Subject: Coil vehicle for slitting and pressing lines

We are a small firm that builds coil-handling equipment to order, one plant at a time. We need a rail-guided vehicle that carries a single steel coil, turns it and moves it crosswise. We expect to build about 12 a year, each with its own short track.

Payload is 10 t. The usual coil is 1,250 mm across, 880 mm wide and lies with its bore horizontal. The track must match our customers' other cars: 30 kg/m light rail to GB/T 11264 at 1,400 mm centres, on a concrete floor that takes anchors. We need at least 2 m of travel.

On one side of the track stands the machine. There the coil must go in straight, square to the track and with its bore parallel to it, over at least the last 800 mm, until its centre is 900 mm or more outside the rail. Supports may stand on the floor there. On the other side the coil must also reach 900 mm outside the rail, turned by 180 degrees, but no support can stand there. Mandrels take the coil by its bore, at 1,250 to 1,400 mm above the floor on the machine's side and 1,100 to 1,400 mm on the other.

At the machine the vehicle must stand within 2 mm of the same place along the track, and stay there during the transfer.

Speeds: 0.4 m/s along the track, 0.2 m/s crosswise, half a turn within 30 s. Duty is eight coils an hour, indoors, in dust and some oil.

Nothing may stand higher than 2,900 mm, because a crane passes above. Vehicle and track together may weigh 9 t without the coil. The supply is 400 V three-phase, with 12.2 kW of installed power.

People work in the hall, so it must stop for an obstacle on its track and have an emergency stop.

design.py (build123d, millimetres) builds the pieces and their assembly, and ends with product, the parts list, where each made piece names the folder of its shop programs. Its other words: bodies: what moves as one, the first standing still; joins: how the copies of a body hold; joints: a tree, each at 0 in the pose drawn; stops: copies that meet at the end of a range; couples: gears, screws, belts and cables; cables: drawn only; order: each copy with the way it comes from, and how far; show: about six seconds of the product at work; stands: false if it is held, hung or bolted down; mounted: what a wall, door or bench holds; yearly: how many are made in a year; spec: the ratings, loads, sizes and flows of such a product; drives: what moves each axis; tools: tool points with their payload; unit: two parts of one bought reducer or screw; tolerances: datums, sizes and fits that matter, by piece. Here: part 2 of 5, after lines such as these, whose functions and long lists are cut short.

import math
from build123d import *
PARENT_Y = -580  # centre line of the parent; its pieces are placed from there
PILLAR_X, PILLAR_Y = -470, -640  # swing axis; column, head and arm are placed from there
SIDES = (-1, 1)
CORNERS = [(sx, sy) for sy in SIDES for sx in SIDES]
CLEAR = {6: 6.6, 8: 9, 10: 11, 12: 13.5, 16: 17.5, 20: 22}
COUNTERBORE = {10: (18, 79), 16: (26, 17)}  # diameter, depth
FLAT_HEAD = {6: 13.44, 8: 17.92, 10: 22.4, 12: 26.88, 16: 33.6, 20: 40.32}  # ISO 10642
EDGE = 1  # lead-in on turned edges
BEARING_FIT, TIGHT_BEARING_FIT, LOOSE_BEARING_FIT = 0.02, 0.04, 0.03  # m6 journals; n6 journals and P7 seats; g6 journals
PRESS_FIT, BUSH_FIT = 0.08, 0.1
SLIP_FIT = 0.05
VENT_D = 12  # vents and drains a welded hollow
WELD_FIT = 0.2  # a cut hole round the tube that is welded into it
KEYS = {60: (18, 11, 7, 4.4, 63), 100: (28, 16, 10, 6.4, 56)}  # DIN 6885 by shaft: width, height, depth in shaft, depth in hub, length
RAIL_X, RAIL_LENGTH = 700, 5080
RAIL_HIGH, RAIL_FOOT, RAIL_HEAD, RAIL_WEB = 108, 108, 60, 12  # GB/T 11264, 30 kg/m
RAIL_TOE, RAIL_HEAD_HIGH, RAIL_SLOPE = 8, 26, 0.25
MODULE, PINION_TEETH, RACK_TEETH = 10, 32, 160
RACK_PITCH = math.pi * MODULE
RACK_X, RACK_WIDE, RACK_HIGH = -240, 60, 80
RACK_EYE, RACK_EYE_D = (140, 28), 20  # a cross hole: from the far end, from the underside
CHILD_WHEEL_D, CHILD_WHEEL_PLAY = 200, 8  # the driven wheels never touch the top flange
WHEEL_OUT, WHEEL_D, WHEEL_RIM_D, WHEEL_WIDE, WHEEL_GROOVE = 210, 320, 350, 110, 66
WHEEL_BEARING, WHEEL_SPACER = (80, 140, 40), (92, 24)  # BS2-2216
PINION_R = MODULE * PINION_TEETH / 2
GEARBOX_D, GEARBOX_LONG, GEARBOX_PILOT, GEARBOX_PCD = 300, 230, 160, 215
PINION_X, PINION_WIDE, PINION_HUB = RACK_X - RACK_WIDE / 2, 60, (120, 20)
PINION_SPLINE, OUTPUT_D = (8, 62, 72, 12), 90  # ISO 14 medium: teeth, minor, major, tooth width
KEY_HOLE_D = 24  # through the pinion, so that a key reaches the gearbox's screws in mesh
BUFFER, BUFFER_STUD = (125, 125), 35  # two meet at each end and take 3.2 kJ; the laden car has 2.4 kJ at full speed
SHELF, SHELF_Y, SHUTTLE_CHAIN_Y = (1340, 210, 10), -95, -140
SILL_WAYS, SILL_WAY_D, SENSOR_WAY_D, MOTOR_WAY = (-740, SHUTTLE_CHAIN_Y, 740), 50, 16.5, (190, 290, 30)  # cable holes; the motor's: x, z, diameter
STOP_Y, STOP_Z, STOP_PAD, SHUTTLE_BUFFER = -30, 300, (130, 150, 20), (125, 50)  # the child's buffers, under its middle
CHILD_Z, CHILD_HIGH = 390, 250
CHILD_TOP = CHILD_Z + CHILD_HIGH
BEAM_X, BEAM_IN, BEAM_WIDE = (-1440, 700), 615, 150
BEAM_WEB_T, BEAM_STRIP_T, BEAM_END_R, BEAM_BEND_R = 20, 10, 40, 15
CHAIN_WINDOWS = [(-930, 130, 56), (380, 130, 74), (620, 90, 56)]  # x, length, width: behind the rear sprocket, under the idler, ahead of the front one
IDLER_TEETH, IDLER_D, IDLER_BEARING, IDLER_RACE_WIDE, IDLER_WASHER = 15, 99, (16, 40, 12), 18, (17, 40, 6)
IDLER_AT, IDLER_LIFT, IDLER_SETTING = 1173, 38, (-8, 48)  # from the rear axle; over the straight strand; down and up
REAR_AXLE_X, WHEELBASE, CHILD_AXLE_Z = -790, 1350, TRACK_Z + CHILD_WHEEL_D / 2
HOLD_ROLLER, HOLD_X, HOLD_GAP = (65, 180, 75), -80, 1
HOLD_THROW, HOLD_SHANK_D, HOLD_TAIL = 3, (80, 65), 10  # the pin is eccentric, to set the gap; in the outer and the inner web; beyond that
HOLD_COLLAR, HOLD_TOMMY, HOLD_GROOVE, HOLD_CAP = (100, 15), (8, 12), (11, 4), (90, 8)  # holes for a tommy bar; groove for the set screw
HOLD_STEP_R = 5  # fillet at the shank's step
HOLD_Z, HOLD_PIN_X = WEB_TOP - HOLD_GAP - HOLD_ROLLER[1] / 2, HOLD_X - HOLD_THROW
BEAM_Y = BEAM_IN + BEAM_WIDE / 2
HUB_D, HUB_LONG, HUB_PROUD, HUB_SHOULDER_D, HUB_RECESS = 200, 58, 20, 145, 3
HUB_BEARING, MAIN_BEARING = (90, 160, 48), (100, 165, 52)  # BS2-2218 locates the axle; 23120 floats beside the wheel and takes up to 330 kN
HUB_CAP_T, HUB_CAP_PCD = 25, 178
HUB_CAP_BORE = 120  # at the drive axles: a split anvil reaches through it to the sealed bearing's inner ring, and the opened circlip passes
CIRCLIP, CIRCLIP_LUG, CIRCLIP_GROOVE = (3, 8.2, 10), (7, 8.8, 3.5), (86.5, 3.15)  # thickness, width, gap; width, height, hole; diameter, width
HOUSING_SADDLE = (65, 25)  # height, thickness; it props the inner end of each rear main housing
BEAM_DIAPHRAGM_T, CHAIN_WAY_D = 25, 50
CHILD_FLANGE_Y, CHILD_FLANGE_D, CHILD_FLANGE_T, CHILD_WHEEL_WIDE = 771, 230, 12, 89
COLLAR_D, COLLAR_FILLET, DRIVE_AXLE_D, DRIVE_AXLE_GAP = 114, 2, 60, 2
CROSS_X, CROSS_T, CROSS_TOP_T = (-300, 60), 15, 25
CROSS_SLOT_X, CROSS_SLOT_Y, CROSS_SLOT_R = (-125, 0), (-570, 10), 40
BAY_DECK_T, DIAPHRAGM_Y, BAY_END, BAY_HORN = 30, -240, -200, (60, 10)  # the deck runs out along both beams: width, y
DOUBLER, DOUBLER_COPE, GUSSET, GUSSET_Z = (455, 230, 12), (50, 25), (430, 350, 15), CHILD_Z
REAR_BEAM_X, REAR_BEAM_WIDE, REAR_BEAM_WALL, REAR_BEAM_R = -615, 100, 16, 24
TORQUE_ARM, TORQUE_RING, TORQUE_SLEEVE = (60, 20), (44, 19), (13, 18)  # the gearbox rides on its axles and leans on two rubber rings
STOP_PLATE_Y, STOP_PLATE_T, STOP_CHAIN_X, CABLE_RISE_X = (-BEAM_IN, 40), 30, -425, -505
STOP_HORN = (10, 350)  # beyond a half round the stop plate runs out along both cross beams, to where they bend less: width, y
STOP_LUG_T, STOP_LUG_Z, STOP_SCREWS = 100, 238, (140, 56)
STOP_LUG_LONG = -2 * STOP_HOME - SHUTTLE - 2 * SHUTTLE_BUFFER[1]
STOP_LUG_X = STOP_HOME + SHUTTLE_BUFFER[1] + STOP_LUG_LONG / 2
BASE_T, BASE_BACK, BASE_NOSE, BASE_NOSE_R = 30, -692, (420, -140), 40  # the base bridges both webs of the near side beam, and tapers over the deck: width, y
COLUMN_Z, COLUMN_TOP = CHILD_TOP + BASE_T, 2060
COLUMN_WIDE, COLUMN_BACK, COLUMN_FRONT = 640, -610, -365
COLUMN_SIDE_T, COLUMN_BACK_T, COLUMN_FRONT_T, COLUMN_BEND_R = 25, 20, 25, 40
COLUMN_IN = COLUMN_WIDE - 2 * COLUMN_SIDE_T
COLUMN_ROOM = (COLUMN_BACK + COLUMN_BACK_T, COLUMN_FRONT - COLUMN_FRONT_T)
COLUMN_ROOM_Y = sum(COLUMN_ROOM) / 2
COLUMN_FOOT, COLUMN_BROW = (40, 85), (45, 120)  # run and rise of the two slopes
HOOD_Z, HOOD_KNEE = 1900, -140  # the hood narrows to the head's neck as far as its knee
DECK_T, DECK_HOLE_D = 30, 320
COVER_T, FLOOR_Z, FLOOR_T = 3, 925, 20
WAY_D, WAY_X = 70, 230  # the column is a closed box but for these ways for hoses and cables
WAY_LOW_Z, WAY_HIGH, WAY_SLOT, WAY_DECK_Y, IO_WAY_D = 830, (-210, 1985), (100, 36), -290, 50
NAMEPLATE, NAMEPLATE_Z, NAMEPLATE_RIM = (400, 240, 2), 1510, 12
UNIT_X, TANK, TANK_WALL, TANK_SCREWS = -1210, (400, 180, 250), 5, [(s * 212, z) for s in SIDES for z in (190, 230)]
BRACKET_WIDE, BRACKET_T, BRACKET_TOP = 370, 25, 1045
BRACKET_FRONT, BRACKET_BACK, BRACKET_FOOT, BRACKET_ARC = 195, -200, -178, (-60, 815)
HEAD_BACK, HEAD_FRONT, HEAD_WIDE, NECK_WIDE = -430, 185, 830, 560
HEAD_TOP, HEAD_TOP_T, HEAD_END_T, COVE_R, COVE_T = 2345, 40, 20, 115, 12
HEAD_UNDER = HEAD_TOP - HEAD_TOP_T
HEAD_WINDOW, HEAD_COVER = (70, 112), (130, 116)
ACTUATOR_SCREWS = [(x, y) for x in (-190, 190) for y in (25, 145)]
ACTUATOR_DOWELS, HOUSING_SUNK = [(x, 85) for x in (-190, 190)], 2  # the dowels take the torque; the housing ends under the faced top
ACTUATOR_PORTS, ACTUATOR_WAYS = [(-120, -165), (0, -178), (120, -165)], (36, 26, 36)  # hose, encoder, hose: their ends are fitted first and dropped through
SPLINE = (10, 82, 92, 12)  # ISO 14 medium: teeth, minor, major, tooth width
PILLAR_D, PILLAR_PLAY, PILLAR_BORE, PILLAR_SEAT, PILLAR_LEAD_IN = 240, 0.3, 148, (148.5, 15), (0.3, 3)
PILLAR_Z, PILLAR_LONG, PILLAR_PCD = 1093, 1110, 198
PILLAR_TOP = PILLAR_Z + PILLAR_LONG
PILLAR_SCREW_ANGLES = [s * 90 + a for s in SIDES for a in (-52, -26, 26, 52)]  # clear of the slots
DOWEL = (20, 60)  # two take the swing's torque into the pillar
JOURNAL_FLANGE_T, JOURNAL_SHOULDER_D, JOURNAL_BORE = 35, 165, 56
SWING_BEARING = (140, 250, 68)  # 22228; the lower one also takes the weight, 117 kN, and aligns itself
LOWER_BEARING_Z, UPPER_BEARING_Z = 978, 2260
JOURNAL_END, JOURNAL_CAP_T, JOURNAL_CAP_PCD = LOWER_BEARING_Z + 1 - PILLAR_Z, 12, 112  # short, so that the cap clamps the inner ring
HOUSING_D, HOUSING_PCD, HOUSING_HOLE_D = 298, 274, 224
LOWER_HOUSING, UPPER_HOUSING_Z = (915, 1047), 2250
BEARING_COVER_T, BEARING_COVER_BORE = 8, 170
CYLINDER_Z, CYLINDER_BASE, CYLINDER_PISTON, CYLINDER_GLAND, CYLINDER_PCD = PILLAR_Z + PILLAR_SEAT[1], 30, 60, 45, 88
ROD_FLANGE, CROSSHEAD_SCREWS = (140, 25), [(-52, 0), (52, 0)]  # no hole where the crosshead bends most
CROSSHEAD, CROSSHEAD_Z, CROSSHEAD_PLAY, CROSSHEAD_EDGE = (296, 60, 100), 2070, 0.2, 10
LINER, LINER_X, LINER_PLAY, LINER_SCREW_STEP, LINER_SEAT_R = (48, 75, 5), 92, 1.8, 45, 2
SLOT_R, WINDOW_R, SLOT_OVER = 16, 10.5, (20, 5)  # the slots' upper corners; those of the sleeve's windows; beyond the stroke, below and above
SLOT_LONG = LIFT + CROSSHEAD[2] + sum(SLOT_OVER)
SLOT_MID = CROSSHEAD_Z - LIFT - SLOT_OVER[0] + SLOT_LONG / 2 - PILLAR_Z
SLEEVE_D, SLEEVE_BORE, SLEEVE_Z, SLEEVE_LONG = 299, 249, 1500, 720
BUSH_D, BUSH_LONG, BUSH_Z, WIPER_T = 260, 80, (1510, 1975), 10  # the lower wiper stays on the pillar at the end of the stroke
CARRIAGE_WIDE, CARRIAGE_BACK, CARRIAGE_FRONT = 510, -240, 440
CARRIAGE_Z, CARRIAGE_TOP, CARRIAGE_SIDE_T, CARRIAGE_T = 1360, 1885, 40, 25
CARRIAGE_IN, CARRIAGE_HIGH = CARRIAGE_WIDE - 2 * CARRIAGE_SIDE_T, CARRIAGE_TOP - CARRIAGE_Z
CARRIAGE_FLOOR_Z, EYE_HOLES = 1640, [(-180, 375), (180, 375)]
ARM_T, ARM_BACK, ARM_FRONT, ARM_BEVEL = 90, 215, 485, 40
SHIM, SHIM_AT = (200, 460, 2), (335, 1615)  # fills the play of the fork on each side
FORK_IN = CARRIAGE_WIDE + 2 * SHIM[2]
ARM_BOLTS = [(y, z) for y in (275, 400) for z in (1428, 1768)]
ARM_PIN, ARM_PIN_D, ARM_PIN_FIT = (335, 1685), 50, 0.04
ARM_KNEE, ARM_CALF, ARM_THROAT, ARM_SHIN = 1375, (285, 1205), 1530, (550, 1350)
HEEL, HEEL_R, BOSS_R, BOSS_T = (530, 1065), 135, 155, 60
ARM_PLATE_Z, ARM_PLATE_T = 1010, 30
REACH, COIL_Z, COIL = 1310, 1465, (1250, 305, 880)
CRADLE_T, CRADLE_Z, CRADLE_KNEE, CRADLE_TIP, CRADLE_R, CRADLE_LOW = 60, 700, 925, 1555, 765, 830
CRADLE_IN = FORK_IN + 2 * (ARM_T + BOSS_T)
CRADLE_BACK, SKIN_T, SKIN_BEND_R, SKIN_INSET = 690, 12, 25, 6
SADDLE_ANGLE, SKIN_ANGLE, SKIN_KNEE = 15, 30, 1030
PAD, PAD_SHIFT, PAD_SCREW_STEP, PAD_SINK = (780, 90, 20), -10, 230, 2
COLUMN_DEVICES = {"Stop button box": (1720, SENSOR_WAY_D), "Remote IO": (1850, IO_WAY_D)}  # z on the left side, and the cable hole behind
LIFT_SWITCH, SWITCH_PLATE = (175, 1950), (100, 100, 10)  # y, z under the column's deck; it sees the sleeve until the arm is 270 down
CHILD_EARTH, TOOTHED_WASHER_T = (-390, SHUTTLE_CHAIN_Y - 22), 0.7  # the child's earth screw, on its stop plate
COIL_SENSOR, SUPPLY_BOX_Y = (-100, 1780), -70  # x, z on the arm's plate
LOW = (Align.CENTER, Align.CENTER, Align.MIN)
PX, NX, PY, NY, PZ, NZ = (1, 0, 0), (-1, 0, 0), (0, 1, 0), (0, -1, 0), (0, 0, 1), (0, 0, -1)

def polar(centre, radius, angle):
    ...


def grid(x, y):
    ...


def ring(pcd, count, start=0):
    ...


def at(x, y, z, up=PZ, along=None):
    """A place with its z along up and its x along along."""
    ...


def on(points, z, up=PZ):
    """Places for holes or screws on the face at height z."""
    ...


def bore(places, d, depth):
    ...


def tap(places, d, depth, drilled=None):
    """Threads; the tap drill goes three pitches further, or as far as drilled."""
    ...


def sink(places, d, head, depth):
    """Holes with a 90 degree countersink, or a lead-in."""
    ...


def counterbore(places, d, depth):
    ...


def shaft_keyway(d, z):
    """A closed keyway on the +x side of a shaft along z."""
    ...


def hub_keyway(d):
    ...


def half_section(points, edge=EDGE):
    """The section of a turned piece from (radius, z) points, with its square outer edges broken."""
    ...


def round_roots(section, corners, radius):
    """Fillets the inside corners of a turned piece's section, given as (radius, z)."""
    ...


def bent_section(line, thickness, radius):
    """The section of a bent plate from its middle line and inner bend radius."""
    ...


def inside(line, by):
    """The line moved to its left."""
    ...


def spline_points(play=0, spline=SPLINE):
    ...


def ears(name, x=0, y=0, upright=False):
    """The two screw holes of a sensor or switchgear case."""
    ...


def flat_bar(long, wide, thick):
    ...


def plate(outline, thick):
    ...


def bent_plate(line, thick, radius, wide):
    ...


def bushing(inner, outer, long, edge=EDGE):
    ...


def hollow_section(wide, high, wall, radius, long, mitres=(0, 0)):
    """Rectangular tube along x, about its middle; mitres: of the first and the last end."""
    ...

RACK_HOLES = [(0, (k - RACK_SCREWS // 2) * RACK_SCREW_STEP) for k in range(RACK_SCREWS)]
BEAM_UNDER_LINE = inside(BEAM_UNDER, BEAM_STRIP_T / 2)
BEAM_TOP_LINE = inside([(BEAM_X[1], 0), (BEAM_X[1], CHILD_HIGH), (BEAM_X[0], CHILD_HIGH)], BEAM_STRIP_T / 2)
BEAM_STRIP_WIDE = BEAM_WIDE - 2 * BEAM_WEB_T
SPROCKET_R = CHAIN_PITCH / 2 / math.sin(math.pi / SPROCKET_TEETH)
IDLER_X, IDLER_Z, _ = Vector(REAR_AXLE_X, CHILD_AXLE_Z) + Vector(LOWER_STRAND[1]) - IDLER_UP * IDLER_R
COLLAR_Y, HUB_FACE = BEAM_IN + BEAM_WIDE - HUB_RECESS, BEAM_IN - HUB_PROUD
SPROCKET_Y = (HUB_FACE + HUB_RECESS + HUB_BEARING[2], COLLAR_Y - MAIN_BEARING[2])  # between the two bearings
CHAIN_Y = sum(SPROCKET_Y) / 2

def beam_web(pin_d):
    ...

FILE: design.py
def make_beam_web():
    """The outer one, with the idler's slot."""
    with BuildPart() as web:
        add(beam_web(HOLD_SHANK_D[0]))
        with BuildSketch(Pos(IDLER_X, IDLER_Z + sum(IDLER_SETTING) / 2 - CHILD_Z)):
            SlotCenterToCenter(IDLER_SETTING[1] - IDLER_SETTING[0], CLEAR[16], rotation=90)
        extrude(amount=BEAM_WEB_T, mode=Mode.SUBTRACT)
    return web.part


def make_near_beam_web():
    with BuildPart() as web:
        add(beam_web(HOLD_SHANK_D[1]))
        bore([at(HOLD_PIN_X, CHILD_HIGH, BEAM_WEB_T / 2, PY)], 10, CHILD_TOP - HOLD_Z)  # for the set screw
    return web.part


def make_far_beam_web():
    with BuildPart() as web:
        add(make_near_beam_web())
        bore(on([(UNIT_X + x, z) for x, z in TANK_SCREWS], BEAM_WEB_T), 8, BEAM_WEB_T)
    return web.part


def make_beam_top():
    return bent_plate(BEAM_TOP_LINE, BEAM_STRIP_T, BEAM_END_R - BEAM_STRIP_T, BEAM_STRIP_WIDE)


def make_beam_bottom():
    with BuildPart() as bottom:
        extrude(bent_section(BEAM_UNDER_LINE, BEAM_STRIP_T, BEAM_BEND_R), amount=BEAM_STRIP_WIDE, dir=PZ)
        with BuildSketch(Plane.XZ):
            for x, long, wide in CHAIN_WINDOWS:
                with Locations((x, BEAM_STRIP_WIDE / 2)):
                    SlotOverall(long, wide)
        extrude(amount=-BEAM_STRIP_T, mode=Mode.SUBTRACT)
    return bottom.part


def make_axle_housing():
    r, seat, shoulder, deep = HUB_D / 2, HUB_BEARING[1] / 2, HUB_SHOULDER_D / 2, HUB_BEARING[2] + HUB_RECESS
    with BuildPart() as hub:
        revolve(half_section([(seat, 0), (r, 0), (r, HUB_LONG), (shoulder, HUB_LONG), (shoulder, deep), (seat, deep)]), Axis.Z)
        tap(on(ring(HUB_CAP_PCD, 4, 45), 0, NZ), 8, 18, HUB_LONG)
    return hub.part


def make_main_housing():
    return bushing(MAIN_BEARING[1], HUB_D, HUB_LONG)


def make_housing_saddle():
    """About the axle; it fills the room between the housing and the beam's top."""
    high, thick = HOUSING_SADDLE
    with BuildPart() as saddle:
        with BuildSketch():
            with Locations((0, CHILD_TOP - BEAM_STRIP_T - CHILD_AXLE_Z)):
                Rectangle(HUB_D, high, align=(Align.CENTER, Align.MAX))
            Circle(HUB_D / 2, mode=Mode.SUBTRACT)
        extrude(amount=thick)
    return saddle.part


def make_beam_diaphragm():
    """About the far side beam's middle, with a way for each strand of the chain."""
    with BuildPart() as diaphragm:
        Box(BEAM_STRIP_WIDE, CHILD_HIGH - 2 * BEAM_STRIP_T, BEAM_DIAPHRAGM_T, align=LOW)
        bore(on([(CHAIN_Y - BEAM_Y, s * SPROCKET_R) for s in SIDES], BEAM_DIAPHRAGM_T), CHAIN_WAY_D, BEAM_DIAPHRAGM_T)
    return diaphragm.part


def hub_cap(hole):
    r, spigot, room = HUB_D / 2, HUB_BEARING[1] / 2 - 0.1, HUB_SHOULDER_D / 2
    back = 0.2 - HUB_RECESS  # leaves the outer ring a little end play
    with BuildPart() as cap:
        revolve(half_section([(hole / 2, 12), (room, 12), (room, back), (spigot, back), (spigot, 0), (r, 0), (r, HUB_CAP_T), (hole / 2, HUB_CAP_T)]), Axis.Z)
        sink(on(ring(HUB_CAP_PCD, 4, 45), HUB_CAP_T), CLEAR[8], FLAT_HEAD[8], HUB_CAP_T)
    return cap.part


def make_hub_cap():
    return hub_cap(0)


def make_open_hub_cap():
    return hub_cap(HUB_CAP_BORE)


def make_child_wheel():
    seat, r, rim = MAIN_BEARING[0] / 2, CHILD_WHEEL_D / 2, CHILD_FLANGE_D / 2
    mouth = [(seat, COLLAR_FILLET), (seat + COLLAR_FILLET, 0)]  # clears the axle's fillet
    with BuildPart() as wheel:
        revolve(half_section([*mouth, (rim, 0), (rim, CHILD_FLANGE_T - 3), (r + 3, CHILD_FLANGE_T), (r, CHILD_FLANGE_T), (r, CHILD_WHEEL_WIDE), (seat, CHILD_WHEEL_WIDE)]), Axis.Z)
        extrude(hub_keyway(MAIN_BEARING[0]), amount=CHILD_WHEEL_WIDE, mode=Mode.SUBTRACT)
    return wheel.part


AXLE_END_Y, AXLE_STEP_Y = HUB_FACE - 7, SPROCKET_Y[0] + 1  # the full diameter runs on under the sprocket, where the axle bends most
HUB_KEY_Y = (CHAIN_Y, CHILD_FLANGE_Y + CHILD_WHEEL_WIDE / 2)  # sprocket, wheel
DRIVE_KEY_Y = DRIVE_AXLE_GAP + 6 + KEYS[DRIVE_AXLE_D][4] / 2
CIRCLIP_GROOVE_Z = HUB_FACE + HUB_RECESS - CIRCLIP_GROOVE[1] / 2 - CHILD_FLANGE_Y


def child_axle(rear):
    """z = 0 at the wheel's flange."""
    inner, journal, seat = (HUB_BEARING[0] + BEARING_FIT) / 2, (MAIN_BEARING[0] + BEARING_FIT) / 2, (MAIN_BEARING[0] + PRESS_FIT) / 2
    tail, end, step, collar = (y - CHILD_FLANGE_Y for y in (DRIVE_AXLE_GAP, AXLE_END_Y, AXLE_STEP_Y, COLLAR_Y))
    stub = (DRIVE_AXLE_D - SLIP_FIT) / 2
    start = [(0, tail), (stub, tail), (stub, end)] if rear else [(0, end)]
    section = half_section([*start, (inner, end), (inner, step), (journal, step), (journal, collar), (COLLAR_D / 2, collar), (COLLAR_D / 2, 0), (seat, 0), (seat, CHILD_WHEEL_WIDE), (0, CHILD_WHEEL_WIDE)])
    with BuildPart() as axle:
        revolve(round_roots(section, [(journal, collar), (seat, 0)], COLLAR_FILLET), Axis.Z)
        for y in HUB_KEY_Y:
            extrude(shaft_keyway(MAIN_BEARING[0], y - CHILD_FLANGE_Y), amount=20, mode=Mode.SUBTRACT)
        if rear:
            extrude(shaft_keyway(DRIVE_AXLE_D, DRIVE_KEY_Y - CHILD_FLANGE_Y), amount=20, mode=Mode.SUBTRACT)
    return axle.part


def grooved_axle(rear):
    floor, wide = CIRCLIP_GROOVE
    with BuildPart() as axle:
        add(child_axle(rear))
        with BuildSketch(Plane.XZ):
            with Locations((HUB_BEARING[0] / 2, CIRCLIP_GROOVE_Z)):
                Rectangle(HUB_BEARING[0] - floor, wide)
        revolve(axis=Axis.Z, mode=Mode.SUBTRACT)
    return axle.part


def make_front_axle():
    return grooved_axle(False)


def make_drive_axle():
    return grooved_axle(True)


HOLD_PIN_END, HOLD_PIN_STEP = -HOLD_COLLAR[1] - BEAM_WIDE - HOLD_TAIL, -HOLD_COLLAR[1] - BEAM_WEB_T - 5
HOLD_GROOVE_Z, HOLD_SEAT_LONG = BEAM_WEB_T / 2 - HOLD_COLLAR[1] - BEAM_WIDE, HOLD_ROLLER[2] - 1  # short, so that the cap clamps the roller's race


def hold_down_blank(top):
    """The shank, and the collar as far as top."""
    thick, thin = ((d - SLIP_FIT) / 2 for d in HOLD_SHANK_D)
    section = half_section([(0, HOLD_PIN_END), (thin, HOLD_PIN_END), (thin, HOLD_PIN_STEP), (thick, HOLD_PIN_STEP), (thick, 0), (0, 0)])
    with BuildPart() as blank:
        revolve(round_roots(section, [(thin, HOLD_PIN_STEP)], HOLD_STEP_R), Axis.Z)
        with Locations((0, 0, -HOLD_COLLAR[1])):
            Cylinder(HOLD_COLLAR[0] / 2, HOLD_COLLAR[1] + top, align=LOW)
    return blank.part


def hold_down_seat():
    """The section about the roller's axis, standing in the collar."""
    r, root = (HOLD_ROLLER[0] - LOOSE_BEARING_FIT) / 2, HOLD_COLLAR[0] / 2 - 2 * HOLD_THROW
    return round_roots(half_section([(0, -1), (root, -1), (root, 0), (r, 0), (r, HOLD_SEAT_LONG), (0, HOLD_SEAT_LONG)]), [(r, 0)], COLLAR_FILLET)


def make_hold_down_pin():
    """z = 0 on the collar. A tommy bar turns it from above, and a set screw in its groove holds it both ways."""
    groove = (HOLD_SHANK_D[1] / 2 - HOLD_GROOVE[1], HOLD_GROOVE_Z)
    with BuildPart() as pin:
        add(hold_down_blank(0))
        revolve(Pos(HOLD_THROW, 0) * hold_down_seat(), Axis((HOLD_THROW, 0, 0), PZ))
        with BuildSketch(Plane.XZ):
            with Locations(groove):
                Rectangle(2 * HOLD_GROOVE[1], HOLD_GROOVE[0], align=(Align.MIN, Align.CENTER))
        revolve(axis=Axis.Z, mode=Mode.SUBTRACT)
        bore([at(x, y, -HOLD_COLLAR[1] / 2, (x, y, 0), PZ) for x, y in ring(HOLD_COLLAR[0], 6, 30)], *HOLD_TOMMY)
        tap([at(HOLD_THROW, 0, HOLD_SEAT_LONG)], 12, 35)
    return pin.part


def make_hold_down_cap():
    with BuildPart() as cap:
        Cylinder(HOLD_CAP[0] / 2, HOLD_CAP[1], align=LOW)
        sink([at(0, 0, HOLD_CAP[1])], CLEAR[12], FLAT_HEAD[12], HOLD_CAP[1])
    return cap.part


IDLER_SPACER_LONG = BEAM_IN + BEAM_WIDE - BEAM_WEB_T - CHAIN_Y - IDLER_RACE_WIDE / 2


def make_idler_spacer():
    """Its nose bears on the idler's inner ring only."""
    hole, nose, r = IDLER_WASHER[0] / 2, IDLER_BEARING[0] / 2 + 5, IDLER_WASHER[1] / 2
    with BuildPart() as spacer:
        revolve(half_section([(hole, 0), (nose, 0), (r, r - nose), (r, IDLER_SPACER_LONG), (hole, IDLER_SPACER_LONG)]), Axis.Z)
    return spacer.part


CROSS_WIDE, CROSS_MID, CROSS_ROOM = CROSS_X[1] - CROSS_X[0], sum(CROSS_X) / 2, CHILD_HIGH - CROSS_T - CROSS_TOP_T
CELL_X, CELL_Z = (CROSS_X[0] + CROSS_T, CROSS_SLOT_X[0] - CROSS_T - 10), CHILD_Z + CROSS_T + CROSS_ROOM / 2  # the closed cell beside the slot
BAY_X = (REAR_BEAM_X + REAR_BEAM_WIDE / 2, CROSS_X[0])
BAY_WIDE, BAY_MID, BAY_ROOM = BAY_X[1] - BAY_X[0], sum(BAY_X) / 2, CHILD_HIGH - STOP_PLATE_T - BAY_DECK_T
BAY_Z, BAY_WAY_Z = CHILD_Z + STOP_PLATE_T + BAY_ROOM / 2, 495


def make_cross_beam_top():
    with BuildPart() as top:
        with BuildSketch():
            Rectangle(CROSS_WIDE - 2 * CROSS_T, 2 * BEAM_IN)
            with Locations((sum(CROSS_SLOT_X) / 2 - CROSS_MID, sum(CROSS_SLOT_Y) / 2)):
                RectangleRounded(CROSS_SLOT_X[1] - CROSS_SLOT_X[0], CROSS_SLOT_Y[1] - CROSS_SLOT_Y[0], CROSS_SLOT_R, mode=Mode.SUBTRACT)  # round corners against cracks
        extrude(amount=CROSS_TOP_T)
    return top.part


def make_cross_beam_bottom():
    with BuildPart() as bottom:
        Box(CROSS_WIDE - 2 * CROSS_T, 2 * BEAM_IN, CROSS_T, align=LOW)
        bore([at(0, 0, CROSS_T)], 30, CROSS_T)  # drain
    return bottom.part


def make_cross_beam_web():
    return flat_bar(2 * BEAM_IN, CHILD_HIGH, CROSS_T)


def make_slot_wall():
    return flat_bar(2 * BEAM_IN, CROSS_ROOM, CROSS_T)


def make_cell_diaphragm():
    return flat_bar(CELL_X[1] - CELL_X[0], CROSS_ROOM, CROSS_T)


def make_bay_diaphragm():
    with BuildPart() as diaphragm:
        Box(BAY_WIDE, BAY_ROOM, CROSS_T, align=LOW)
        bore([at(CABLE_RISE_X - BAY_MID, BAY_WAY_Z - BAY_Z, CROSS_T)], WAY_D, CROSS_T)
    return diaphragm.part


def make_bay_deck():
    """About the bay's middle and the child's centre line."""
    half, (horn, tip) = BAY_WIDE / 2, BAY_HORN
    with BuildPart() as deck:
        with BuildSketch() as outline:
            Polygon((-half, -BEAM_IN), (half, -BEAM_IN), (half, tip), (half - 10, tip), (half - horn, tip - horn), (half - horn, BAY_END),
                    (10 - half, BAY_END), (10 - half, tip), (-half, tip), align=None)
            fillet([outline.vertices().sort_by_distance(p)[0] for p in ((half - horn, BAY_END), (10 - half, BAY_END))], 80)
            with Locations((CABLE_RISE_X - BAY_MID, PILLAR_Y + COLUMN_ROOM_Y - PARENT_Y)):
                Circle(WAY_D / 2, mode=Mode.SUBTRACT)
        extrude(amount=BAY_DECK_T)
    return deck.part


def make_beam_doubler():
    with BuildPart() as doubler:
        with BuildSketch():
            Rectangle(*DOUBLER[:2])
            with Locations((DOUBLER[0] / 2, -DOUBLER[1] / 2)):  # coped at its lower corner
                RectangleRounded(2 * DOUBLER_COPE[0], 2 * DOUBLER_COPE[1], 10, mode=Mode.SUBTRACT)
        extrude(amount=DOUBLER[2])
    return doubler.part


def make_gusset():
    long, wide, thick = GUSSET
    return plate([(0, 0), (long, 0), (long, 15), (15, wide), (0, wide)], thick)


def make_rear_beam():
    with BuildPart() as beam:
        add(hollow_section(REAR_BEAM_WIDE, CHILD_HIGH, REAR_BEAM_WALL, REAR_BEAM_R, 2 * BEAM_IN))
        bore([at(0, 0, CHILD_HIGH / 2)], 12, REAR_BEAM_WALL)
    return beam.part


TORQUE_STACK = 2 * TORQUE_RING[1] + TORQUE_ARM[1]


def make_torque_sleeve():
    with BuildPart() as sleeve:
        Cylinder(TORQUE_SLEEVE[1] / 2, TORQUE_STACK, align=LOW)
        Hole(TORQUE_SLEEVE[0] / 2)
    return sleeve.part


def make_stop_plate():
    """About the parent's middle, with the child at home, and the child's centre line."""
    left, (horn, tip) = REAR_BEAM_X + REAR_BEAM_WIDE / 2, STOP_HORN
    with BuildPart() as shelf:
        with BuildSketch():
            with Locations((left, STOP_PLATE_Y[0])):
                Rectangle(CROSS_X[0] - left, tip - STOP_PLATE_Y[0], align=Align.MIN)
            with Locations((BAY_MID, tip)):
                SlotOverall(2 * (tip - STOP_PLATE_Y[1]), BAY_WIDE - 2 * horn, rotation=90, mode=Mode.SUBTRACT)
            with Locations((CABLE_RISE_X, SHUTTLE_CHAIN_Y)):
                RectangleRounded(WAY_D, WAY_D, 15, mode=Mode.SUBTRACT)
        extrude(amount=STOP_PLATE_T)
        bore(on([(STOP_LUG_X + x, STOP_Y + y) for x, y in grid(*STOP_SCREWS)], STOP_PLATE_T), CLEAR[20], STOP_PLATE_T)
        bore(on(ears("Shuttle chain end", STOP_CHAIN_X, SHUTTLE_CHAIN_Y, True), 0, NZ), 6, STOP_PLATE_T)
        bore(on([CHILD_EARTH], STOP_PLATE_T), 6, STOP_PLATE_T)
    return shelf.part


def make_stop_lug():
    with BuildPart() as lug:
        Box(STOP_LUG_LONG, CHILD_Z - STOP_LUG_Z, STOP_LUG_T, align=(Align.CENTER, Align.MAX, Align.MIN))
        tap([at(x, 0, STOP_LUG_T / 2 + z, PY) for x, z in grid(*STOP_SCREWS)], 20, 35)
        tap([at(s * STOP_LUG_LONG / 2, STOP_Z - CHILD_Z, STOP_LUG_T / 2, (s, 0, 0)) for s in SIDES], 12, BUFFER_STUD + 3)
    return lug.part


# ======== Column, bracket and head

COLUMN_OUTLINE = [(COLUMN_BACK + COLUMN_BROW[0], COLUMN_TOP - COLUMN_Z), (COLUMN_BACK, COLUMN_TOP - COLUMN_Z - COLUMN_BROW[1]),
                  (COLUMN_BACK, COLUMN_FOOT[1]), (COLUMN_BACK - COLUMN_FOOT[0], 0)]
FOOT_SHORT = COLUMN_BACK_T * COLUMN_FOOT[0] / math.hypot(*COLUMN_FOOT)  # the square edge stands on its inner corner and leaves a groove for the weld
COLUMN_BACK_LINE = inside([*COLUMN_OUTLINE[:3], (COLUMN_BACK - COLUMN_FOOT[0] * (1 - FOOT_SHORT / COLUMN_FOOT[1]), FOOT_SHORT)], COLUMN_BACK_T / 2)
NAMEPLATE_HOLES = grid(NAMEPLATE[0] - 2 * NAMEPLATE_RIM, NAMEPLATE[1] - 2 * NAMEPLATE_RIM)
HOOD_IN = NECK_WIDE / 2 - COLUMN_SIDE_T
HOOD_FACE = [(COLUMN_IN / 2, COLUMN_FRONT), (HOOD_IN, HOOD_KNEE), (HOOD_IN, HEAD_FRONT)]  # the inner one, seen from above
HOOD_LINE = inside(HOOD_FACE, -COLUMN_SIDE_T / 2)


def make_column_base():
    half = [(COLUMN_WIDE / 2, BASE_BACK), (COLUMN_WIDE / 2, COLUMN_FRONT + BASE_T), (BASE_NOSE[0] / 2, BASE_NOSE[1])]
    with BuildPart() as base:
        with BuildSketch() as outline:
            Polygon(*half, *[(-x, y) for x, y in half[::-1]], align=None)
            fillet(outline.vertices().group_by(Axis.Y)[-1], BASE_NOSE_R)
            with Locations((CABLE_RISE_X - PILLAR_X, COLUMN_ROOM_Y), (-WAY_X, COLUMN_ROOM_Y)):
                Circle(WAY_D / 2, mode=Mode.SUBTRACT)
        extrude(amount=BASE_T)
    return base.part


def make_column_side():
    return plate([*COLUMN_OUTLINE, (COLUMN_FRONT, 0), (COLUMN_FRONT, COLUMN_TOP - COLUMN_Z)], COLUMN_SIDE_T)


def make_hood_side():
    return bent_plate(HOOD_LINE, COLUMN_SIDE_T, 2 * COLUMN_SIDE_T, COLUMN_TOP - HOOD_Z)


def make_column_left_side():
    with BuildPart() as side:
        add(make_column_side())
        for name, (z, way) in COLUMN_DEVICES.items():
            bore(on(ears(name, COLUMN_ROOM_Y, z - COLUMN_Z), COLUMN_SIDE_T), 6, COLUMN_SIDE_T)
            bore([at(COLUMN_ROOM_Y, z - COLUMN_Z, COLUMN_SIDE_T)], way, COLUMN_SIDE_T)
    return side.part

def make_column_back():
    with BuildPart() as back:
        extrude(bent_section(COLUMN_BACK_LINE, COLUMN_BACK_T, COLUMN_BEND_R), amount=COLUMN_IN, dir=PZ)
        bore([at(COLUMN_BACK, NAMEPLATE_Z - COLUMN_Z + z, COLUMN_IN / 2 + x, NX) for x, z in NAMEPLATE_HOLES], 6, COLUMN_BACK_T)
    return back.part


def make_column_front():
    with BuildPart() as front:
        with BuildSketch():
            Rectangle(COLUMN_IN, COLUMN_TOP - DECK_T - COLUMN_Z, align=(Align.CENTER, Align.MIN))
            with Locations((0, WAY_LOW_Z - COLUMN_Z)):
                Circle(WAY_D / 2, mode=Mode.SUBTRACT)
            with Locations((WAY_HIGH[0], WAY_HIGH[1] - COLUMN_Z)):
                SlotOverall(*WAY_SLOT, mode=Mode.SUBTRACT)
        extrude(amount=COLUMN_FRONT_T)
        bore([at(0, WAY_HIGH[1] - COLUMN_Z, COLUMN_FRONT_T)], SENSOR_WAY_D, COLUMN_FRONT_T)
    return front.part


def make_column_floor():
    with BuildPart() as floor:
        Box(COLUMN_IN, COLUMN_ROOM[1] - COLUMN_ROOM[0], FLOOR_T, align=LOW)
        bore(on([(s * WAY_X, 0) for s in SIDES], FLOOR_T), WAY_D, FLOOR_T)
    return floor.part


def make_column_deck():
    half = [(COLUMN_IN / 2, COLUMN_BACK + COLUMN_BROW[0] + COLUMN_BACK_T), *HOOD_FACE]
    with BuildPart() as deck:
        with BuildSketch():
            Polygon(*half, *[(-x, y) for x, y in half[::-1]], align=None)
            Circle(DECK_HOLE_D / 2, mode=Mode.SUBTRACT)
            with Locations(*[(s * WAY_HIGH[0], WAY_DECK_Y) for s in SIDES]):
                Circle(WAY_D / 2 + 10, mode=Mode.SUBTRACT)
        extrude(amount=DECK_T)
    return deck.part


def make_switch_plate():
    """Hangs from the deck; about its switch."""
    with BuildPart() as hanger:
        with Locations((0, COLUMN_TOP - DECK_T - LIFT_SWITCH[1])):
            Box(*SWITCH_PLATE, align=(Align.CENTER, Align.MAX, Align.MIN))
        bore(on(ears("Limit switch"), SWITCH_PLATE[2]), 6, SWITCH_PLATE[2])
    return hanger.part


def make_nameplate():
    with BuildPart() as sign:
        with BuildSketch():
            RectangleRounded(*NAMEPLATE[:2], 4)
        extrude(amount=NAMEPLATE[2])
        bore(on(NAMEPLATE_HOLES, NAMEPLATE[2]), CLEAR[6], NAMEPLATE[2])
    return sign.part


BRACKET_IN = BRACKET_WIDE - 2 * BRACKET_T
NECK_TOP = FLOOR_Z + BRACKET_T  # low, so that the lowered carriage clears it


def make_bracket_cheek():
    with BuildPart() as cheek:
        with BuildSketch(Pos(0, -COLUMN_Z)):
            with BuildLine():
                Polyline((BRACKET_FRONT, FLOOR_Z), (BRACKET_FRONT, BRACKET_TOP), (BRACKET_BACK, BRACKET_TOP), (BRACKET_BACK, NECK_TOP),
                         (COLUMN_FRONT, NECK_TOP), (COLUMN_FRONT, COLUMN_Z), (BRACKET_FOOT, COLUMN_Z))
                ThreePointArc((BRACKET_FOOT, COLUMN_Z), BRACKET_ARC, (BRACKET_FRONT, FLOOR_Z))
            make_face()
        extrude(amount=BRACKET_T, dir=PZ)
    return cheek.part


def bracket_plate(back):
    with BuildPart() as shelf:
        with Locations((0, back)):
            Box(BRACKET_IN, BRACKET_FRONT - back, BRACKET_T, align=(Align.CENTER, Align.MIN, Align.MIN))
        bore([at(0, 0, BRACKET_T)], HOUSING_D + WELD_FIT, BRACKET_T)
    return shelf.part


def make_bracket_top():
    return bracket_plate(BRACKET_BACK)


def make_bracket_floor():
    return bracket_plate(COLUMN_FRONT)


def make_bracket_end():
    return flat_bar(BRACKET_IN, BRACKET_TOP - BRACKET_T - NECK_TOP, BRACKET_T)


LOWER_SEAT_D = SWING_BEARING[1] - TIGHT_BEARING_FIT  # the load turns with the pillar, so the outer ring is the tight one


def make_lower_housing():
    r, seat, hole = HOUSING_D / 2, LOWER_SEAT_D / 2, HOUSING_HOLE_D / 2
    shoulder, high = LOWER_BEARING_Z - LOWER_HOUSING[0], LOWER_HOUSING[1] - LOWER_HOUSING[0]
    with BuildPart() as housing:
        revolve(half_section([(hole, 0), (r, 0), (r, high), (seat, high), (seat, shoulder), (hole, shoulder)]), Axis.Z)
        tap(on(ring(HOUSING_PCD, 6), high), 8, 16, high)
    return housing.part


def make_bearing_cover():
    with BuildPart() as cover:
        Cylinder(HOUSING_D / 2, BEARING_COVER_T, align=LOW)
        bore([at(0, 0, BEARING_COVER_T)], BEARING_COVER_BORE, BEARING_COVER_T)
        sink(on(ring(HOUSING_PCD, 6), BEARING_COVER_T), CLEAR[8], FLAT_HEAD[8], BEARING_COVER_T)
    return cover.part


def make_upper_housing():
    return bushing(SWING_BEARING[1], HOUSING_D, HEAD_TOP - HOUSING_SUNK - UPPER_HOUSING_Z)


HEAD_HIGH = HEAD_UNDER - COLUMN_TOP
HEAD_LONG = HEAD_FRONT - HEAD_BACK
COVE_LINE = inside([(NECK_WIDE / 2, 0), (NECK_WIDE / 2, HEAD_HIGH - COVE_T), (HEAD_WIDE / 2, HEAD_HIGH - COVE_T)], COVE_T / 2)
HEAD_COVER_HOLES, HEAD_COVER_UP = grid(HEAD_COVER[0] - 30, HEAD_COVER[1] - 46), HEAD_COVER[1] / 2 + 1


def make_head_end():
    with BuildPart() as end:
        with BuildSketch() as outline:
            Rectangle(NECK_WIDE, HEAD_HIGH, align=(Align.CENTER, Align.MIN))
            with Locations((0, HEAD_HIGH)):
                Rectangle(HEAD_WIDE, COVE_T, align=(Align.CENTER, Align.MAX))
            fillet([outline.vertices().sort_by_distance((s * NECK_WIDE / 2, HEAD_HIGH - COVE_T))[0] for s in SIDES], COVE_R)
        extrude(amount=HEAD_END_T)
    return end.part


def make_head_cove():
    return bent_plate(COVE_LINE, COVE_T, COVE_R, HEAD_LONG - 2 * HEAD_END_T)


def make_left_head_cove():
    face, axis = NECK_WIDE / 2, -HEAD_BACK - HEAD_END_T
    with BuildPart() as cove:
        add(make_head_cove())
        with Locations((face, 0, axis)):  # the crosshead goes in here
            Box(COVE_T, HEAD_WINDOW[1], HEAD_WINDOW[0], align=(Align.MAX, Align.MIN, Align.CENTER), mode=Mode.SUBTRACT)
        bore([at(face, HEAD_COVER_UP + z, axis + y, PX) for y, z in HEAD_COVER_HOLES], 6, COVE_T)
    return cove.part


def make_head_top():
    with BuildPart() as top:
        with Locations((0, HEAD_BACK)):
            Box(HEAD_WIDE, HEAD_LONG, HEAD_TOP_T, align=(Align.CENTER, Align.MIN, Align.MIN))
        bore([at(0, 0, HEAD_TOP_T)], HOUSING_D + WELD_FIT, HEAD_TOP_T)
        bore(on(ACTUATOR_SCREWS, HEAD_TOP_T), 20, HEAD_TOP_T)
        bore(on(ACTUATOR_DOWELS, HEAD_TOP_T), DOWEL[0], HEAD_TOP_T)
        for port, way in zip(ACTUATOR_PORTS, ACTUATOR_WAYS):
            bore(on([port], HEAD_TOP_T), way, HEAD_TOP_T)
    return top.part


def make_head_cover():
    with BuildPart() as cover:
        with BuildSketch():
            RectangleRounded(*HEAD_COVER, 10)
        extrude(amount=COVER_T)
        bore(on(HEAD_COVER_HOLES, COVER_T), CLEAR[6], COVER_T)
    return cover.part


# ======== Pillar

PILLAR_HOLES = [polar((0, 0), PILLAR_PCD / 2, a) for a in PILLAR_SCREW_ANGLES]
DOWEL_HOLES = ring(PILLAR_PCD, 2, 90)
SPIGOT_R = (PILLAR_SEAT[0] - SLIP_FIT) / 2
JOURNAL_R, LOWER_JOURNAL_R = (SWING_BEARING[0] + TIGHT_BEARING_FIT) / 2, (SWING_BEARING[0] - LOOSE_BEARING_FIT) / 2
CYLINDER_SCREW_Z = PILLAR_Z + JOURNAL_END + COUNTERBORE[10][1]


def make_pillar():
    r, hole, seat, deep = (PILLAR_D - PILLAR_PLAY) / 2, PILLAR_BORE / 2, PILLAR_SEAT[0] / 2, PILLAR_SEAT[1] + 3
    end = [(hole, deep), (seat, deep), (seat, 0), (r - PILLAR_LEAD_IN[0], 0), (r, PILLAR_LEAD_IN[1])]
    with BuildPart() as pillar:
        with BuildSketch(Plane.XZ):
            Polygon(*end, *[(x, PILLAR_LONG - z) for x, z in end[::-1]], align=None)
        revolve(axis=Axis.Z)
        with BuildSketch(Plane.YZ):  # the crosshead slides in these slots and cannot turn; they lie across the arm, where the bushes don't bear
            with Locations((0, SLOT_MID)):
                SlotOverall(SLOT_LONG, CROSSHEAD[1], rotation=90)  # fully round at the lower end, where the pillar bends most
                RectangleRounded(CROSSHEAD[1], SLOT_LONG / 2, SLOT_R, align=(Align.CENTER, Align.MIN))
        extrude(amount=PILLAR_D, both=True, mode=Mode.SUBTRACT)
        tap(on(PILLAR_HOLES, 0, NZ) + on(PILLAR_HOLES, PILLAR_LONG), 16, 32)
        bore(on(DOWEL_HOLES, PILLAR_LONG), DOWEL[0], DOWEL[1] - JOURNAL_FLANGE_T + 5)
    return pillar.part


def make_lower_journal():
    """z = 0 under the pillar."""
    r, shoulder, hole = PILLAR_D / 2 - 1, JOURNAL_SHOULDER_D / 2, JOURNAL_BORE / 2
    seat, end, top = LOWER_BEARING_Z + SWING_BEARING[2] - PILLAR_Z, JOURNAL_END, PILLAR_SEAT[1]
    with BuildPart() as journal:
        revolve(half_section([(hole, end), (LOWER_JOURNAL_R, end), (LOWER_JOURNAL_R, seat), (shoulder, seat), (shoulder, -JOURNAL_FLANGE_T),
                              (r, -JOURNAL_FLANGE_T), (r, 0), (SPIGOT_R, 0), (SPIGOT_R, top), (hole, top)], 2 * EDGE), Axis.Z)
        counterbore(on(PILLAR_HOLES, -JOURNAL_FLANGE_T, NZ), 16, JOURNAL_FLANGE_T)
        counterbore(on(ring(CYLINDER_PCD, 4, 45), end, NZ), 10, top - end)
        tap(on(ring(JOURNAL_CAP_PCD, 4), end, NZ), 10, 21)
    return journal.part


def make_journal_cap():
    with BuildPart() as cap:
        Cylinder(JOURNAL_SHOULDER_D / 2, JOURNAL_CAP_T, align=LOW)
        bore([at(0, 0, JOURNAL_CAP_T)], JOURNAL_BORE + 2, JOURNAL_CAP_T)
        sink(on(ring(JOURNAL_CAP_PCD, 4), JOURNAL_CAP_T), CLEAR[10], FLAT_HEAD[10], JOURNAL_CAP_T)
    return cap.part


UPPER_JOURNAL_TOP = UPPER_BEARING_Z + SWING_BEARING[2] + 4 - PILLAR_TOP


def make_upper_journal():
    """z = 0 on the pillar."""
    r, shoulder, hole, seat = PILLAR_D / 2 - 1, JOURNAL_SHOULDER_D / 2, SPLINE[1] / 2 - 1, UPPER_BEARING_Z - PILLAR_TOP
    with BuildPart() as journal:
        revolve(half_section([(hole, -PILLAR_SEAT[1]), (SPIGOT_R, -PILLAR_SEAT[1]), (SPIGOT_R, 0), (r, 0), (r, JOURNAL_FLANGE_T), (shoulder, JOURNAL_FLANGE_T),
                              (shoulder, seat), (JOURNAL_R, seat), (JOURNAL_R, UPPER_JOURNAL_TOP), (hole, UPPER_JOURNAL_TOP)]), Axis.Z)
        with BuildSketch(Plane.XY.offset(-PILLAR_SEAT[1])):
            Polygon(*spline_points(), align=None)
        extrude(amount=PILLAR_SEAT[1] + UPPER_JOURNAL_TOP, mode=Mode.SUBTRACT)
        counterbore(on(PILLAR_HOLES, JOURNAL_FLANGE_T), 16, JOURNAL_FLANGE_T)
        bore(on(DOWEL_HOLES, JOURNAL_FLANGE_T), DOWEL[0], JOURNAL_FLANGE_T)
    return journal.part


LINER_FLOOR = (CROSSHEAD[1] - LINER_PLAY) / 2 - LINER[2]
LINER_HOLES = [(0, s * LINER_SCREW_STEP / 2) for s in SIDES]
LINER_PLACES = [at(sx * LINER_X, sy * LINER_FLOOR, CROSSHEAD[2] / 2, (0, sy, 0)) for sx, sy in CORNERS]


def make_crosshead():
    long, wide, high = CROSSHEAD
    with BuildPart() as bar:
        Box(long, wide - CROSSHEAD_PLAY, high, align=LOW)
        chamfer(bar.edges().filter_by(Axis.X), CROSSHEAD_EDGE)
        with BuildSketch():  # seats of the liners
            with GridLocations(2 * LINER_X, 2 * LINER_FLOOR + wide, 2, 2):
                RectangleRounded(LINER[0] + 2 * LINER_SEAT_R, wide, LINER_SEAT_R)
        extrude(amount=high, mode=Mode.SUBTRACT)
        bore(on(CROSSHEAD_SCREWS, high), CLEAR[12], high)
        bore([place * Pos(p) for place in LINER_PLACES[:2] for p in LINER_HOLES], 6, 2 * LINER_FLOOR)
    return bar.part


# ======== Carriage and arm

WINDOW_HIGH = CROSSHEAD[2] + 0.5
WINDOW_MID = CROSSHEAD_Z + CROSSHEAD[2] - WINDOW_HIGH / 2 - SLEEVE_Z
CARRIAGE_ROOM = (CARRIAGE_BACK + CARRIAGE_T, CARRIAGE_FRONT - CARRIAGE_T)


def make_sleeve():
    r, hole, seat = SLEEVE_D / 2, SLEEVE_BORE / 2, BUSH_D / 2
    low, high = BUSH_Z[0] + BUSH_LONG - SLEEVE_Z, BUSH_Z[1] - SLEEVE_Z
    relief = high + BUSH_LONG + WIPER_T
    with BuildPart() as sleeve:
        revolve(half_section([(seat, 0), (r, 0), (r, SLEEVE_LONG), (seat + 1, SLEEVE_LONG), (seat + 1, relief + 3), (seat, relief), (seat, high),
                              (hole, high), (hole, low), (seat, low)]), Axis.Z)
        with BuildSketch(Plane.YZ):  # the sleeve hangs on the crosshead by these windows
            with Locations((0, WINDOW_MID)):
                RectangleRounded(CROSSHEAD[1], WINDOW_HIGH, WINDOW_R)
        extrude(amount=SLEEVE_D, both=True, mode=Mode.SUBTRACT)
    return sleeve.part


def make_carriage_side():
    with BuildPart() as side:
        with Locations((CARRIAGE_BACK, 0)):
            Box(CARRIAGE_FRONT - CARRIAGE_BACK, CARRIAGE_HIGH, CARRIAGE_SIDE_T, align=Align.MIN)
        bore(on([(y, z - CARRIAGE_Z) for y, z in ARM_BOLTS], CARRIAGE_SIDE_T), 20, CARRIAGE_SIDE_T)
        for z, up in ((CARRIAGE_SIDE_T, PZ), (0, NZ)):
            sink([at(ARM_PIN[0], ARM_PIN[1] - CARRIAGE_Z, z, up)], ARM_PIN_D, ARM_PIN_D + 2 * EDGE, CARRIAGE_SIDE_T)
    return side.part


def make_carriage_end():
    return flat_bar(CARRIAGE_IN, CARRIAGE_HIGH, CARRIAGE_T)


def make_carriage_deck():
    with BuildPart() as deck:
        with Locations((0, CARRIAGE_ROOM[0])):
            Box(CARRIAGE_IN, CARRIAGE_ROOM[1] - CARRIAGE_ROOM[0], CARRIAGE_T, align=(Align.CENTER, Align.MIN, Align.MIN))
        bore([at(0, 0, CARRIAGE_T)], SLEEVE_D + WELD_FIT, CARRIAGE_T)
        bore(on(EYE_HOLES, CARRIAGE_T), 20, CARRIAGE_T)  # for lifting eyes
    return deck.part


ARM_FOOT = [polar(HEEL, BOSS_R - 5, a) for a in (45, -75, 205)]


def arm_side(hand):
    """hand 1: the outer face is on top, -1: below."""
    outer, up = (ARM_T, PZ) if hand > 0 else (0, NZ)
    with BuildPart() as side:
        with BuildSketch(Pos(0, -CARRIAGE_TOP)):
            with BuildLine():
                Polyline((ARM_FRONT, ARM_THROAT), (ARM_FRONT, CARRIAGE_TOP), (ARM_BACK, CARRIAGE_TOP), (ARM_BACK, ARM_KNEE))
                ThreePointArc((ARM_BACK, ARM_KNEE), ARM_CALF, ARM_FOOT[2])
                ThreePointArc(*ARM_FOOT[::-1])
                ThreePointArc(ARM_FOOT[0], ARM_SHIN, (ARM_FRONT, ARM_THROAT))
            make_face()
        extrude(amount=ARM_T, dir=PZ)
        chamfer(side.edges().filter_by(Axis.X).sort_by_distance((ARM_PIN[0], 0, outer))[0], ARM_BEVEL)
        sink(on([(y, z - CARRIAGE_TOP) for y, z in ARM_BOLTS], outer, up), CLEAR[20], FLAT_HEAD[20], ARM_T)
        sink([at(ARM_PIN[0], ARM_PIN[1] - CARRIAGE_TOP, outer, up)], ARM_PIN_D, ARM_PIN_D + 2 * EDGE, ARM_T)
    return side.part


def make_right_arm_side():
    return arm_side(1)


def make_left_arm_side():
    return arm_side(-1)


ARM_PIN_LONG = ARM_T + CARRIAGE_SIDE_T - 5


def make_arm_pin():
    r = (ARM_PIN_D + ARM_PIN_FIT) / 2
    with BuildPart() as pin:
        revolve(half_section([(0, -ARM_PIN_LONG), (r, -ARM_PIN_LONG), (r, 0), (0, 0)]), Axis.Z)
        tap([at(0, 0, 0)], 16, 28)  # for a puller
    return pin.part


def make_arm_shim():
    with BuildPart() as shim:
        with BuildSketch():
            RectangleRounded(*SHIM[:2], 5)
        extrude(amount=SHIM[2])
        for holes, d in ((ARM_BOLTS, CLEAR[20] + 2), ([ARM_PIN], ARM_PIN_D + 4)):
            bore(on([(y - SHIM_AT[0], z - SHIM_AT[1]) for y, z in holes], SHIM[2]), d, SHIM[2])
    return shim.part


ARM_PLATE_MID = (CARRIAGE_TOP + ARM_PLATE_Z) / 2


def make_arm_plate():
    with BuildPart() as back:
        Box(FORK_IN, CARRIAGE_TOP - ARM_PLATE_Z, ARM_PLATE_T, align=LOW)
        tap(on(ears("Coil sensor", COIL_SENSOR[0], ARM_PLATE_MID - COIL_SENSOR[1]), ARM_PLATE_T), 6, 15)
    return back.part


def make_heel_boss():
    with BuildPart() as boss:
        Cylinder(BOSS_R, BOSS_T, align=LOW)
    return boss.part


CRADLE_CENTRE = (REACH, CRADLE_LOW + CRADLE_R)
CRADLE_HEEL = [polar(HEEL, HEEL_R, a) for a in (50, 150, 241)]
CRADLE_SLOPE = (CRADLE_HEEL[2][1] - CRADLE_Z) / (CRADLE_KNEE - CRADLE_HEEL[2][0])


def make_cradle_cheek():
    lip, root = polar(CRADLE_CENTRE, CRADLE_R, -74), polar(CRADLE_CENTRE, CRADLE_R, -139)
    with BuildPart() as cheek:
        with BuildSketch(Pos(-HEEL[0], -HEEL[1])):
            with BuildLine():
                ThreePointArc(*CRADLE_HEEL)
                Polyline(CRADLE_HEEL[2], (CRADLE_KNEE, CRADLE_Z), (CRADLE_TIP, CRADLE_Z), (CRADLE_TIP, lip[1]), lip)
                ThreePointArc(lip, (REACH, CRADLE_LOW), root)
                Line(root, CRADLE_HEEL[0])
            make_face()
        extrude(amount=CRADLE_T, dir=PZ)
    return cheek.part


SADDLE = math.tan(math.radians(SADDLE_ANGLE))
SADDLE_Z = COIL_Z - (COIL[0] / 2 + PAD[2]) / math.cos(math.radians(SADDLE_ANGLE))  # the skin's lowest line
SKIN_ENDS = (CRADLE_BACK + SKIN_T + 6, CRADLE_TIP - SKIN_INSET - SKIN_T - 3)
SKIN_KNEE_Z = SADDLE_Z + (REACH - SKIN_KNEE) * SADDLE
SKIN_FACE = [(SKIN_ENDS[0], SKIN_KNEE_Z + (SKIN_KNEE - SKIN_ENDS[0]) * math.tan(math.radians(SKIN_ANGLE))), (SKIN_KNEE, SKIN_KNEE_Z),
             (REACH, SADDLE_Z), (SKIN_ENDS[1], SADDLE_Z + (SKIN_ENDS[1] - REACH) * SADDLE)]
SKIN_LINE = inside([(y - REACH, z - CRADLE_Z) for y, z in SKIN_FACE], -SKIN_T / 2)
BELLY_FACE = [(CRADLE_BACK, SKIN_FACE[0][1]), (CRADLE_BACK, CRADLE_Z + SKIN_INSET + (CRADLE_KNEE - CRADLE_BACK) * CRADLE_SLOPE), (CRADLE_KNEE, CRADLE_Z + SKIN_INSET),
              (CRADLE_TIP - SKIN_INSET, CRADLE_Z + SKIN_INSET), (CRADLE_TIP - SKIN_INSET, SKIN_FACE[-1][1])]
BELLY_LINE = inside([(y - REACH, z - CRADLE_Z) for y, z in BELLY_FACE], SKIN_T / 2)
PAD_RUN = (COIL[0] / 2 + PAD[2]) * SADDLE + PAD_SHIFT  # from the lowest line to a pad's middle
PAD_HOLES = [((k - 1.5) * PAD_SCREW_STEP, -20) for k in range(4)]  # beside the line on which the coil lies


def pad_place(side):
    """In the skin's coordinates; the pad's y points up the slope."""
    slope = Vector(side, SADDLE).normalized()
    normal = Vector(-side * SADDLE, 1).normalized()
    return Location(Plane(Vector(0, SADDLE_Z - CRADLE_Z, CRADLE_IN / 2) + slope * PAD_RUN, x_dir=slope.cross(normal), z_dir=normal))


def make_cradle_skin():
    with BuildPart() as skin:
        extrude(bent_section(SKIN_LINE, SKIN_T, SKIN_BEND_R), amount=CRADLE_IN, dir=PZ)
        bore([pad_place(s) * Pos(p) for s in SIDES for p in PAD_HOLES], 10, SKIN_T)
    return skin.part


def make_cradle_belly():
    with BuildPart() as belly:
        extrude(bent_section(BELLY_LINE, SKIN_T, SKIN_BEND_R), amount=CRADLE_IN, dir=PZ)
        bore([at(0, SKIN_INSET, CRADLE_IN / 2, NY)], VENT_D, SKIN_T)
    return belly.part


def make_cradle_pad():
    with BuildPart() as pad:
        Box(*PAD, align=LOW)
        sink(on(PAD_HOLES, PAD[2]), CLEAR[10], FLAT_HEAD[10] + 2 * PAD_SINK, PAD[2])  # the heads lie below the face
    return pad.part


# ======== Bought parts

def make_rail():
    foot, web, head, neck = RAIL_FOOT / 2, RAIL_WEB / 2, RAIL_HEAD / 2, RAIL_HIGH - RAIL_HEAD_HIGH
    half = [(foot, 0), (foot, RAIL_TOE), (web, RAIL_TOE + (foot - web) * RAIL_SLOPE), (web, neck - (head - web) * RAIL_SLOPE), (head, neck), (head, RAIL_HIGH)]
    with BuildPart() as rail:
        with BuildSketch(Plane.XZ) as section:
            Polygon(*half, *[(-x, z) for x, z in half[::-1]], align=None)
            fillet(section.vertices().filter_by(lambda v: v.Y > neck + 1 or abs(v.X) < web + 1), 8)
        extrude(amount=RAIL_LENGTH / 2, both=True)
    return rail.part


PRESSURE_ANGLE, BACKLASH = math.radians(20), 1


def make_rack():
    """Five lengths of 32 teeth, butted; drawn as one."""
    long, pitch_z = RACK_TEETH * RACK_PITCH, RACK_HIGH - MODULE
    flank = [(s * (RACK_PITCH / 4 - z * math.tan(PRESSURE_ANGLE)), pitch_z + z) for s, z in ((-1, -1.25 * MODULE), (-1, MODULE), (1, MODULE), (1, -1.25 * MODULE))]
    teeth = [(k * RACK_PITCH - long / 2 + y, z) for k in range(RACK_TEETH + 1) for y, z in flank][2:-2]
    with BuildPart() as rack:
        with BuildSketch(Plane.YZ.offset(-RACK_WIDE / 2)):
            Polygon((long / 2, 0), (long / 2, RACK_HIGH), *teeth[::-1], (-long / 2, RACK_HIGH), (-long / 2, 0), align=None)
        extrude(amount=RACK_WIDE, dir=PX)
        bore(on(RACK_HOLES, 0, NZ), 12, 25)
        bore([at(RACK_WIDE / 2, long / 2 - RACK_EYE[0], RACK_EYE[1], PX)], RACK_EYE_D, RACK_WIDE)
    return rack.part


def make_pinion():
    base, root, tip = PINION_R * math.cos(PRESSURE_ANGLE), PINION_R - 1.25 * MODULE, PINION_R + MODULE

    def half_tooth(r):
        angle = math.acos(min(base / r, 1))
        return math.degrees((RACK_PITCH / 2 - BACKLASH) / (2 * PINION_R) + math.tan(PRESSURE_ANGLE) - PRESSURE_ANGLE - math.tan(angle) + angle)

    radii = [root, base + 2, PINION_R - 3, PINION_R + 3, tip]
    with BuildPart() as pinion:
        with BuildSketch():
            with BuildLine():
                for k in range(PINION_TEETH):
                    mid, step = 360 * k / PINION_TEETH, 360 / PINION_TEETH
                    rising, falling = ([polar((0, 0), r, mid + s * half_tooth(r)) for r in radii] for s in SIDES)
                    Spline(*rising)
                    Line(rising[-1], falling[-1])
                    Spline(*falling[::-1])
                    Line(falling[0], polar((0, 0), root, mid + step - half_tooth(root)))
            make_face()
        extrude(amount=PINION_WIDE, dir=PZ)
        Cylinder(PINION_HUB[0] / 2, PINION_WIDE + PINION_HUB[1], align=LOW)
        with BuildSketch():
            Polygon(*spline_points(0, PINION_SPLINE), align=None)
        extrude(amount=PINION_WIDE + PINION_HUB[1], mode=Mode.SUBTRACT)
        bore(on(ring(GEARBOX_PCD, 8, 22.5), PINION_WIDE), KEY_HOLE_D, PINION_WIDE)
    return pinion.part


def make_parent_wheel():
    seat, tread, rim = (WHEEL_BEARING[1] - TIGHT_BEARING_FIT) / 2, WHEEL_D / 2, WHEEL_RIM_D / 2
    half = [(seat - 7, WHEEL_SPACER[1] / 2), (seat, WHEEL_SPACER[1] / 2), (seat, WHEEL_WIDE / 2), (rim, WHEEL_WIDE / 2), (rim, WHEEL_GROOVE / 2 + 3), (tread, WHEEL_GROOVE / 2)]
    with BuildPart() as wheel:
        with BuildSketch(Plane.XZ) as section:
            Polygon(*half, *[(r, -z) for r, z in half[::-1]], align=None)
            fillet(section.vertices().group_by(Axis.X)[-1], 6)
        revolve(axis=Axis.Z)
    return wheel.part


def bearing_ring(size, outer, edge=EDGE):
    """A sealed roller bearing or track roller; the rollers are one band on the inner ring."""
    (d, big, wide), play = size, 0.04
    step = (big - d) / 2
    race, lip, face = big / 2 - 0.2 * step, big / 2 - 0.3 * step, d / 2 + 0.3 * step
    a, b = 0.15 * wide, 0.85 * wide
    if outer:
        points = [(lip, 0), (big / 2, 0), (big / 2, wide), (lip, wide), (lip, b + play), (race + play, b + play), (race + play, a - play), (lip, a - play)]
    else:
        points = [(d / 2, 0), (face, 0), (face, a), (race, a), (race, b), (face, b), (face, wide), (d / 2, wide)]
    with BuildPart() as part:
        revolve(half_section(points, edge), Axis.Z)
    return part.part
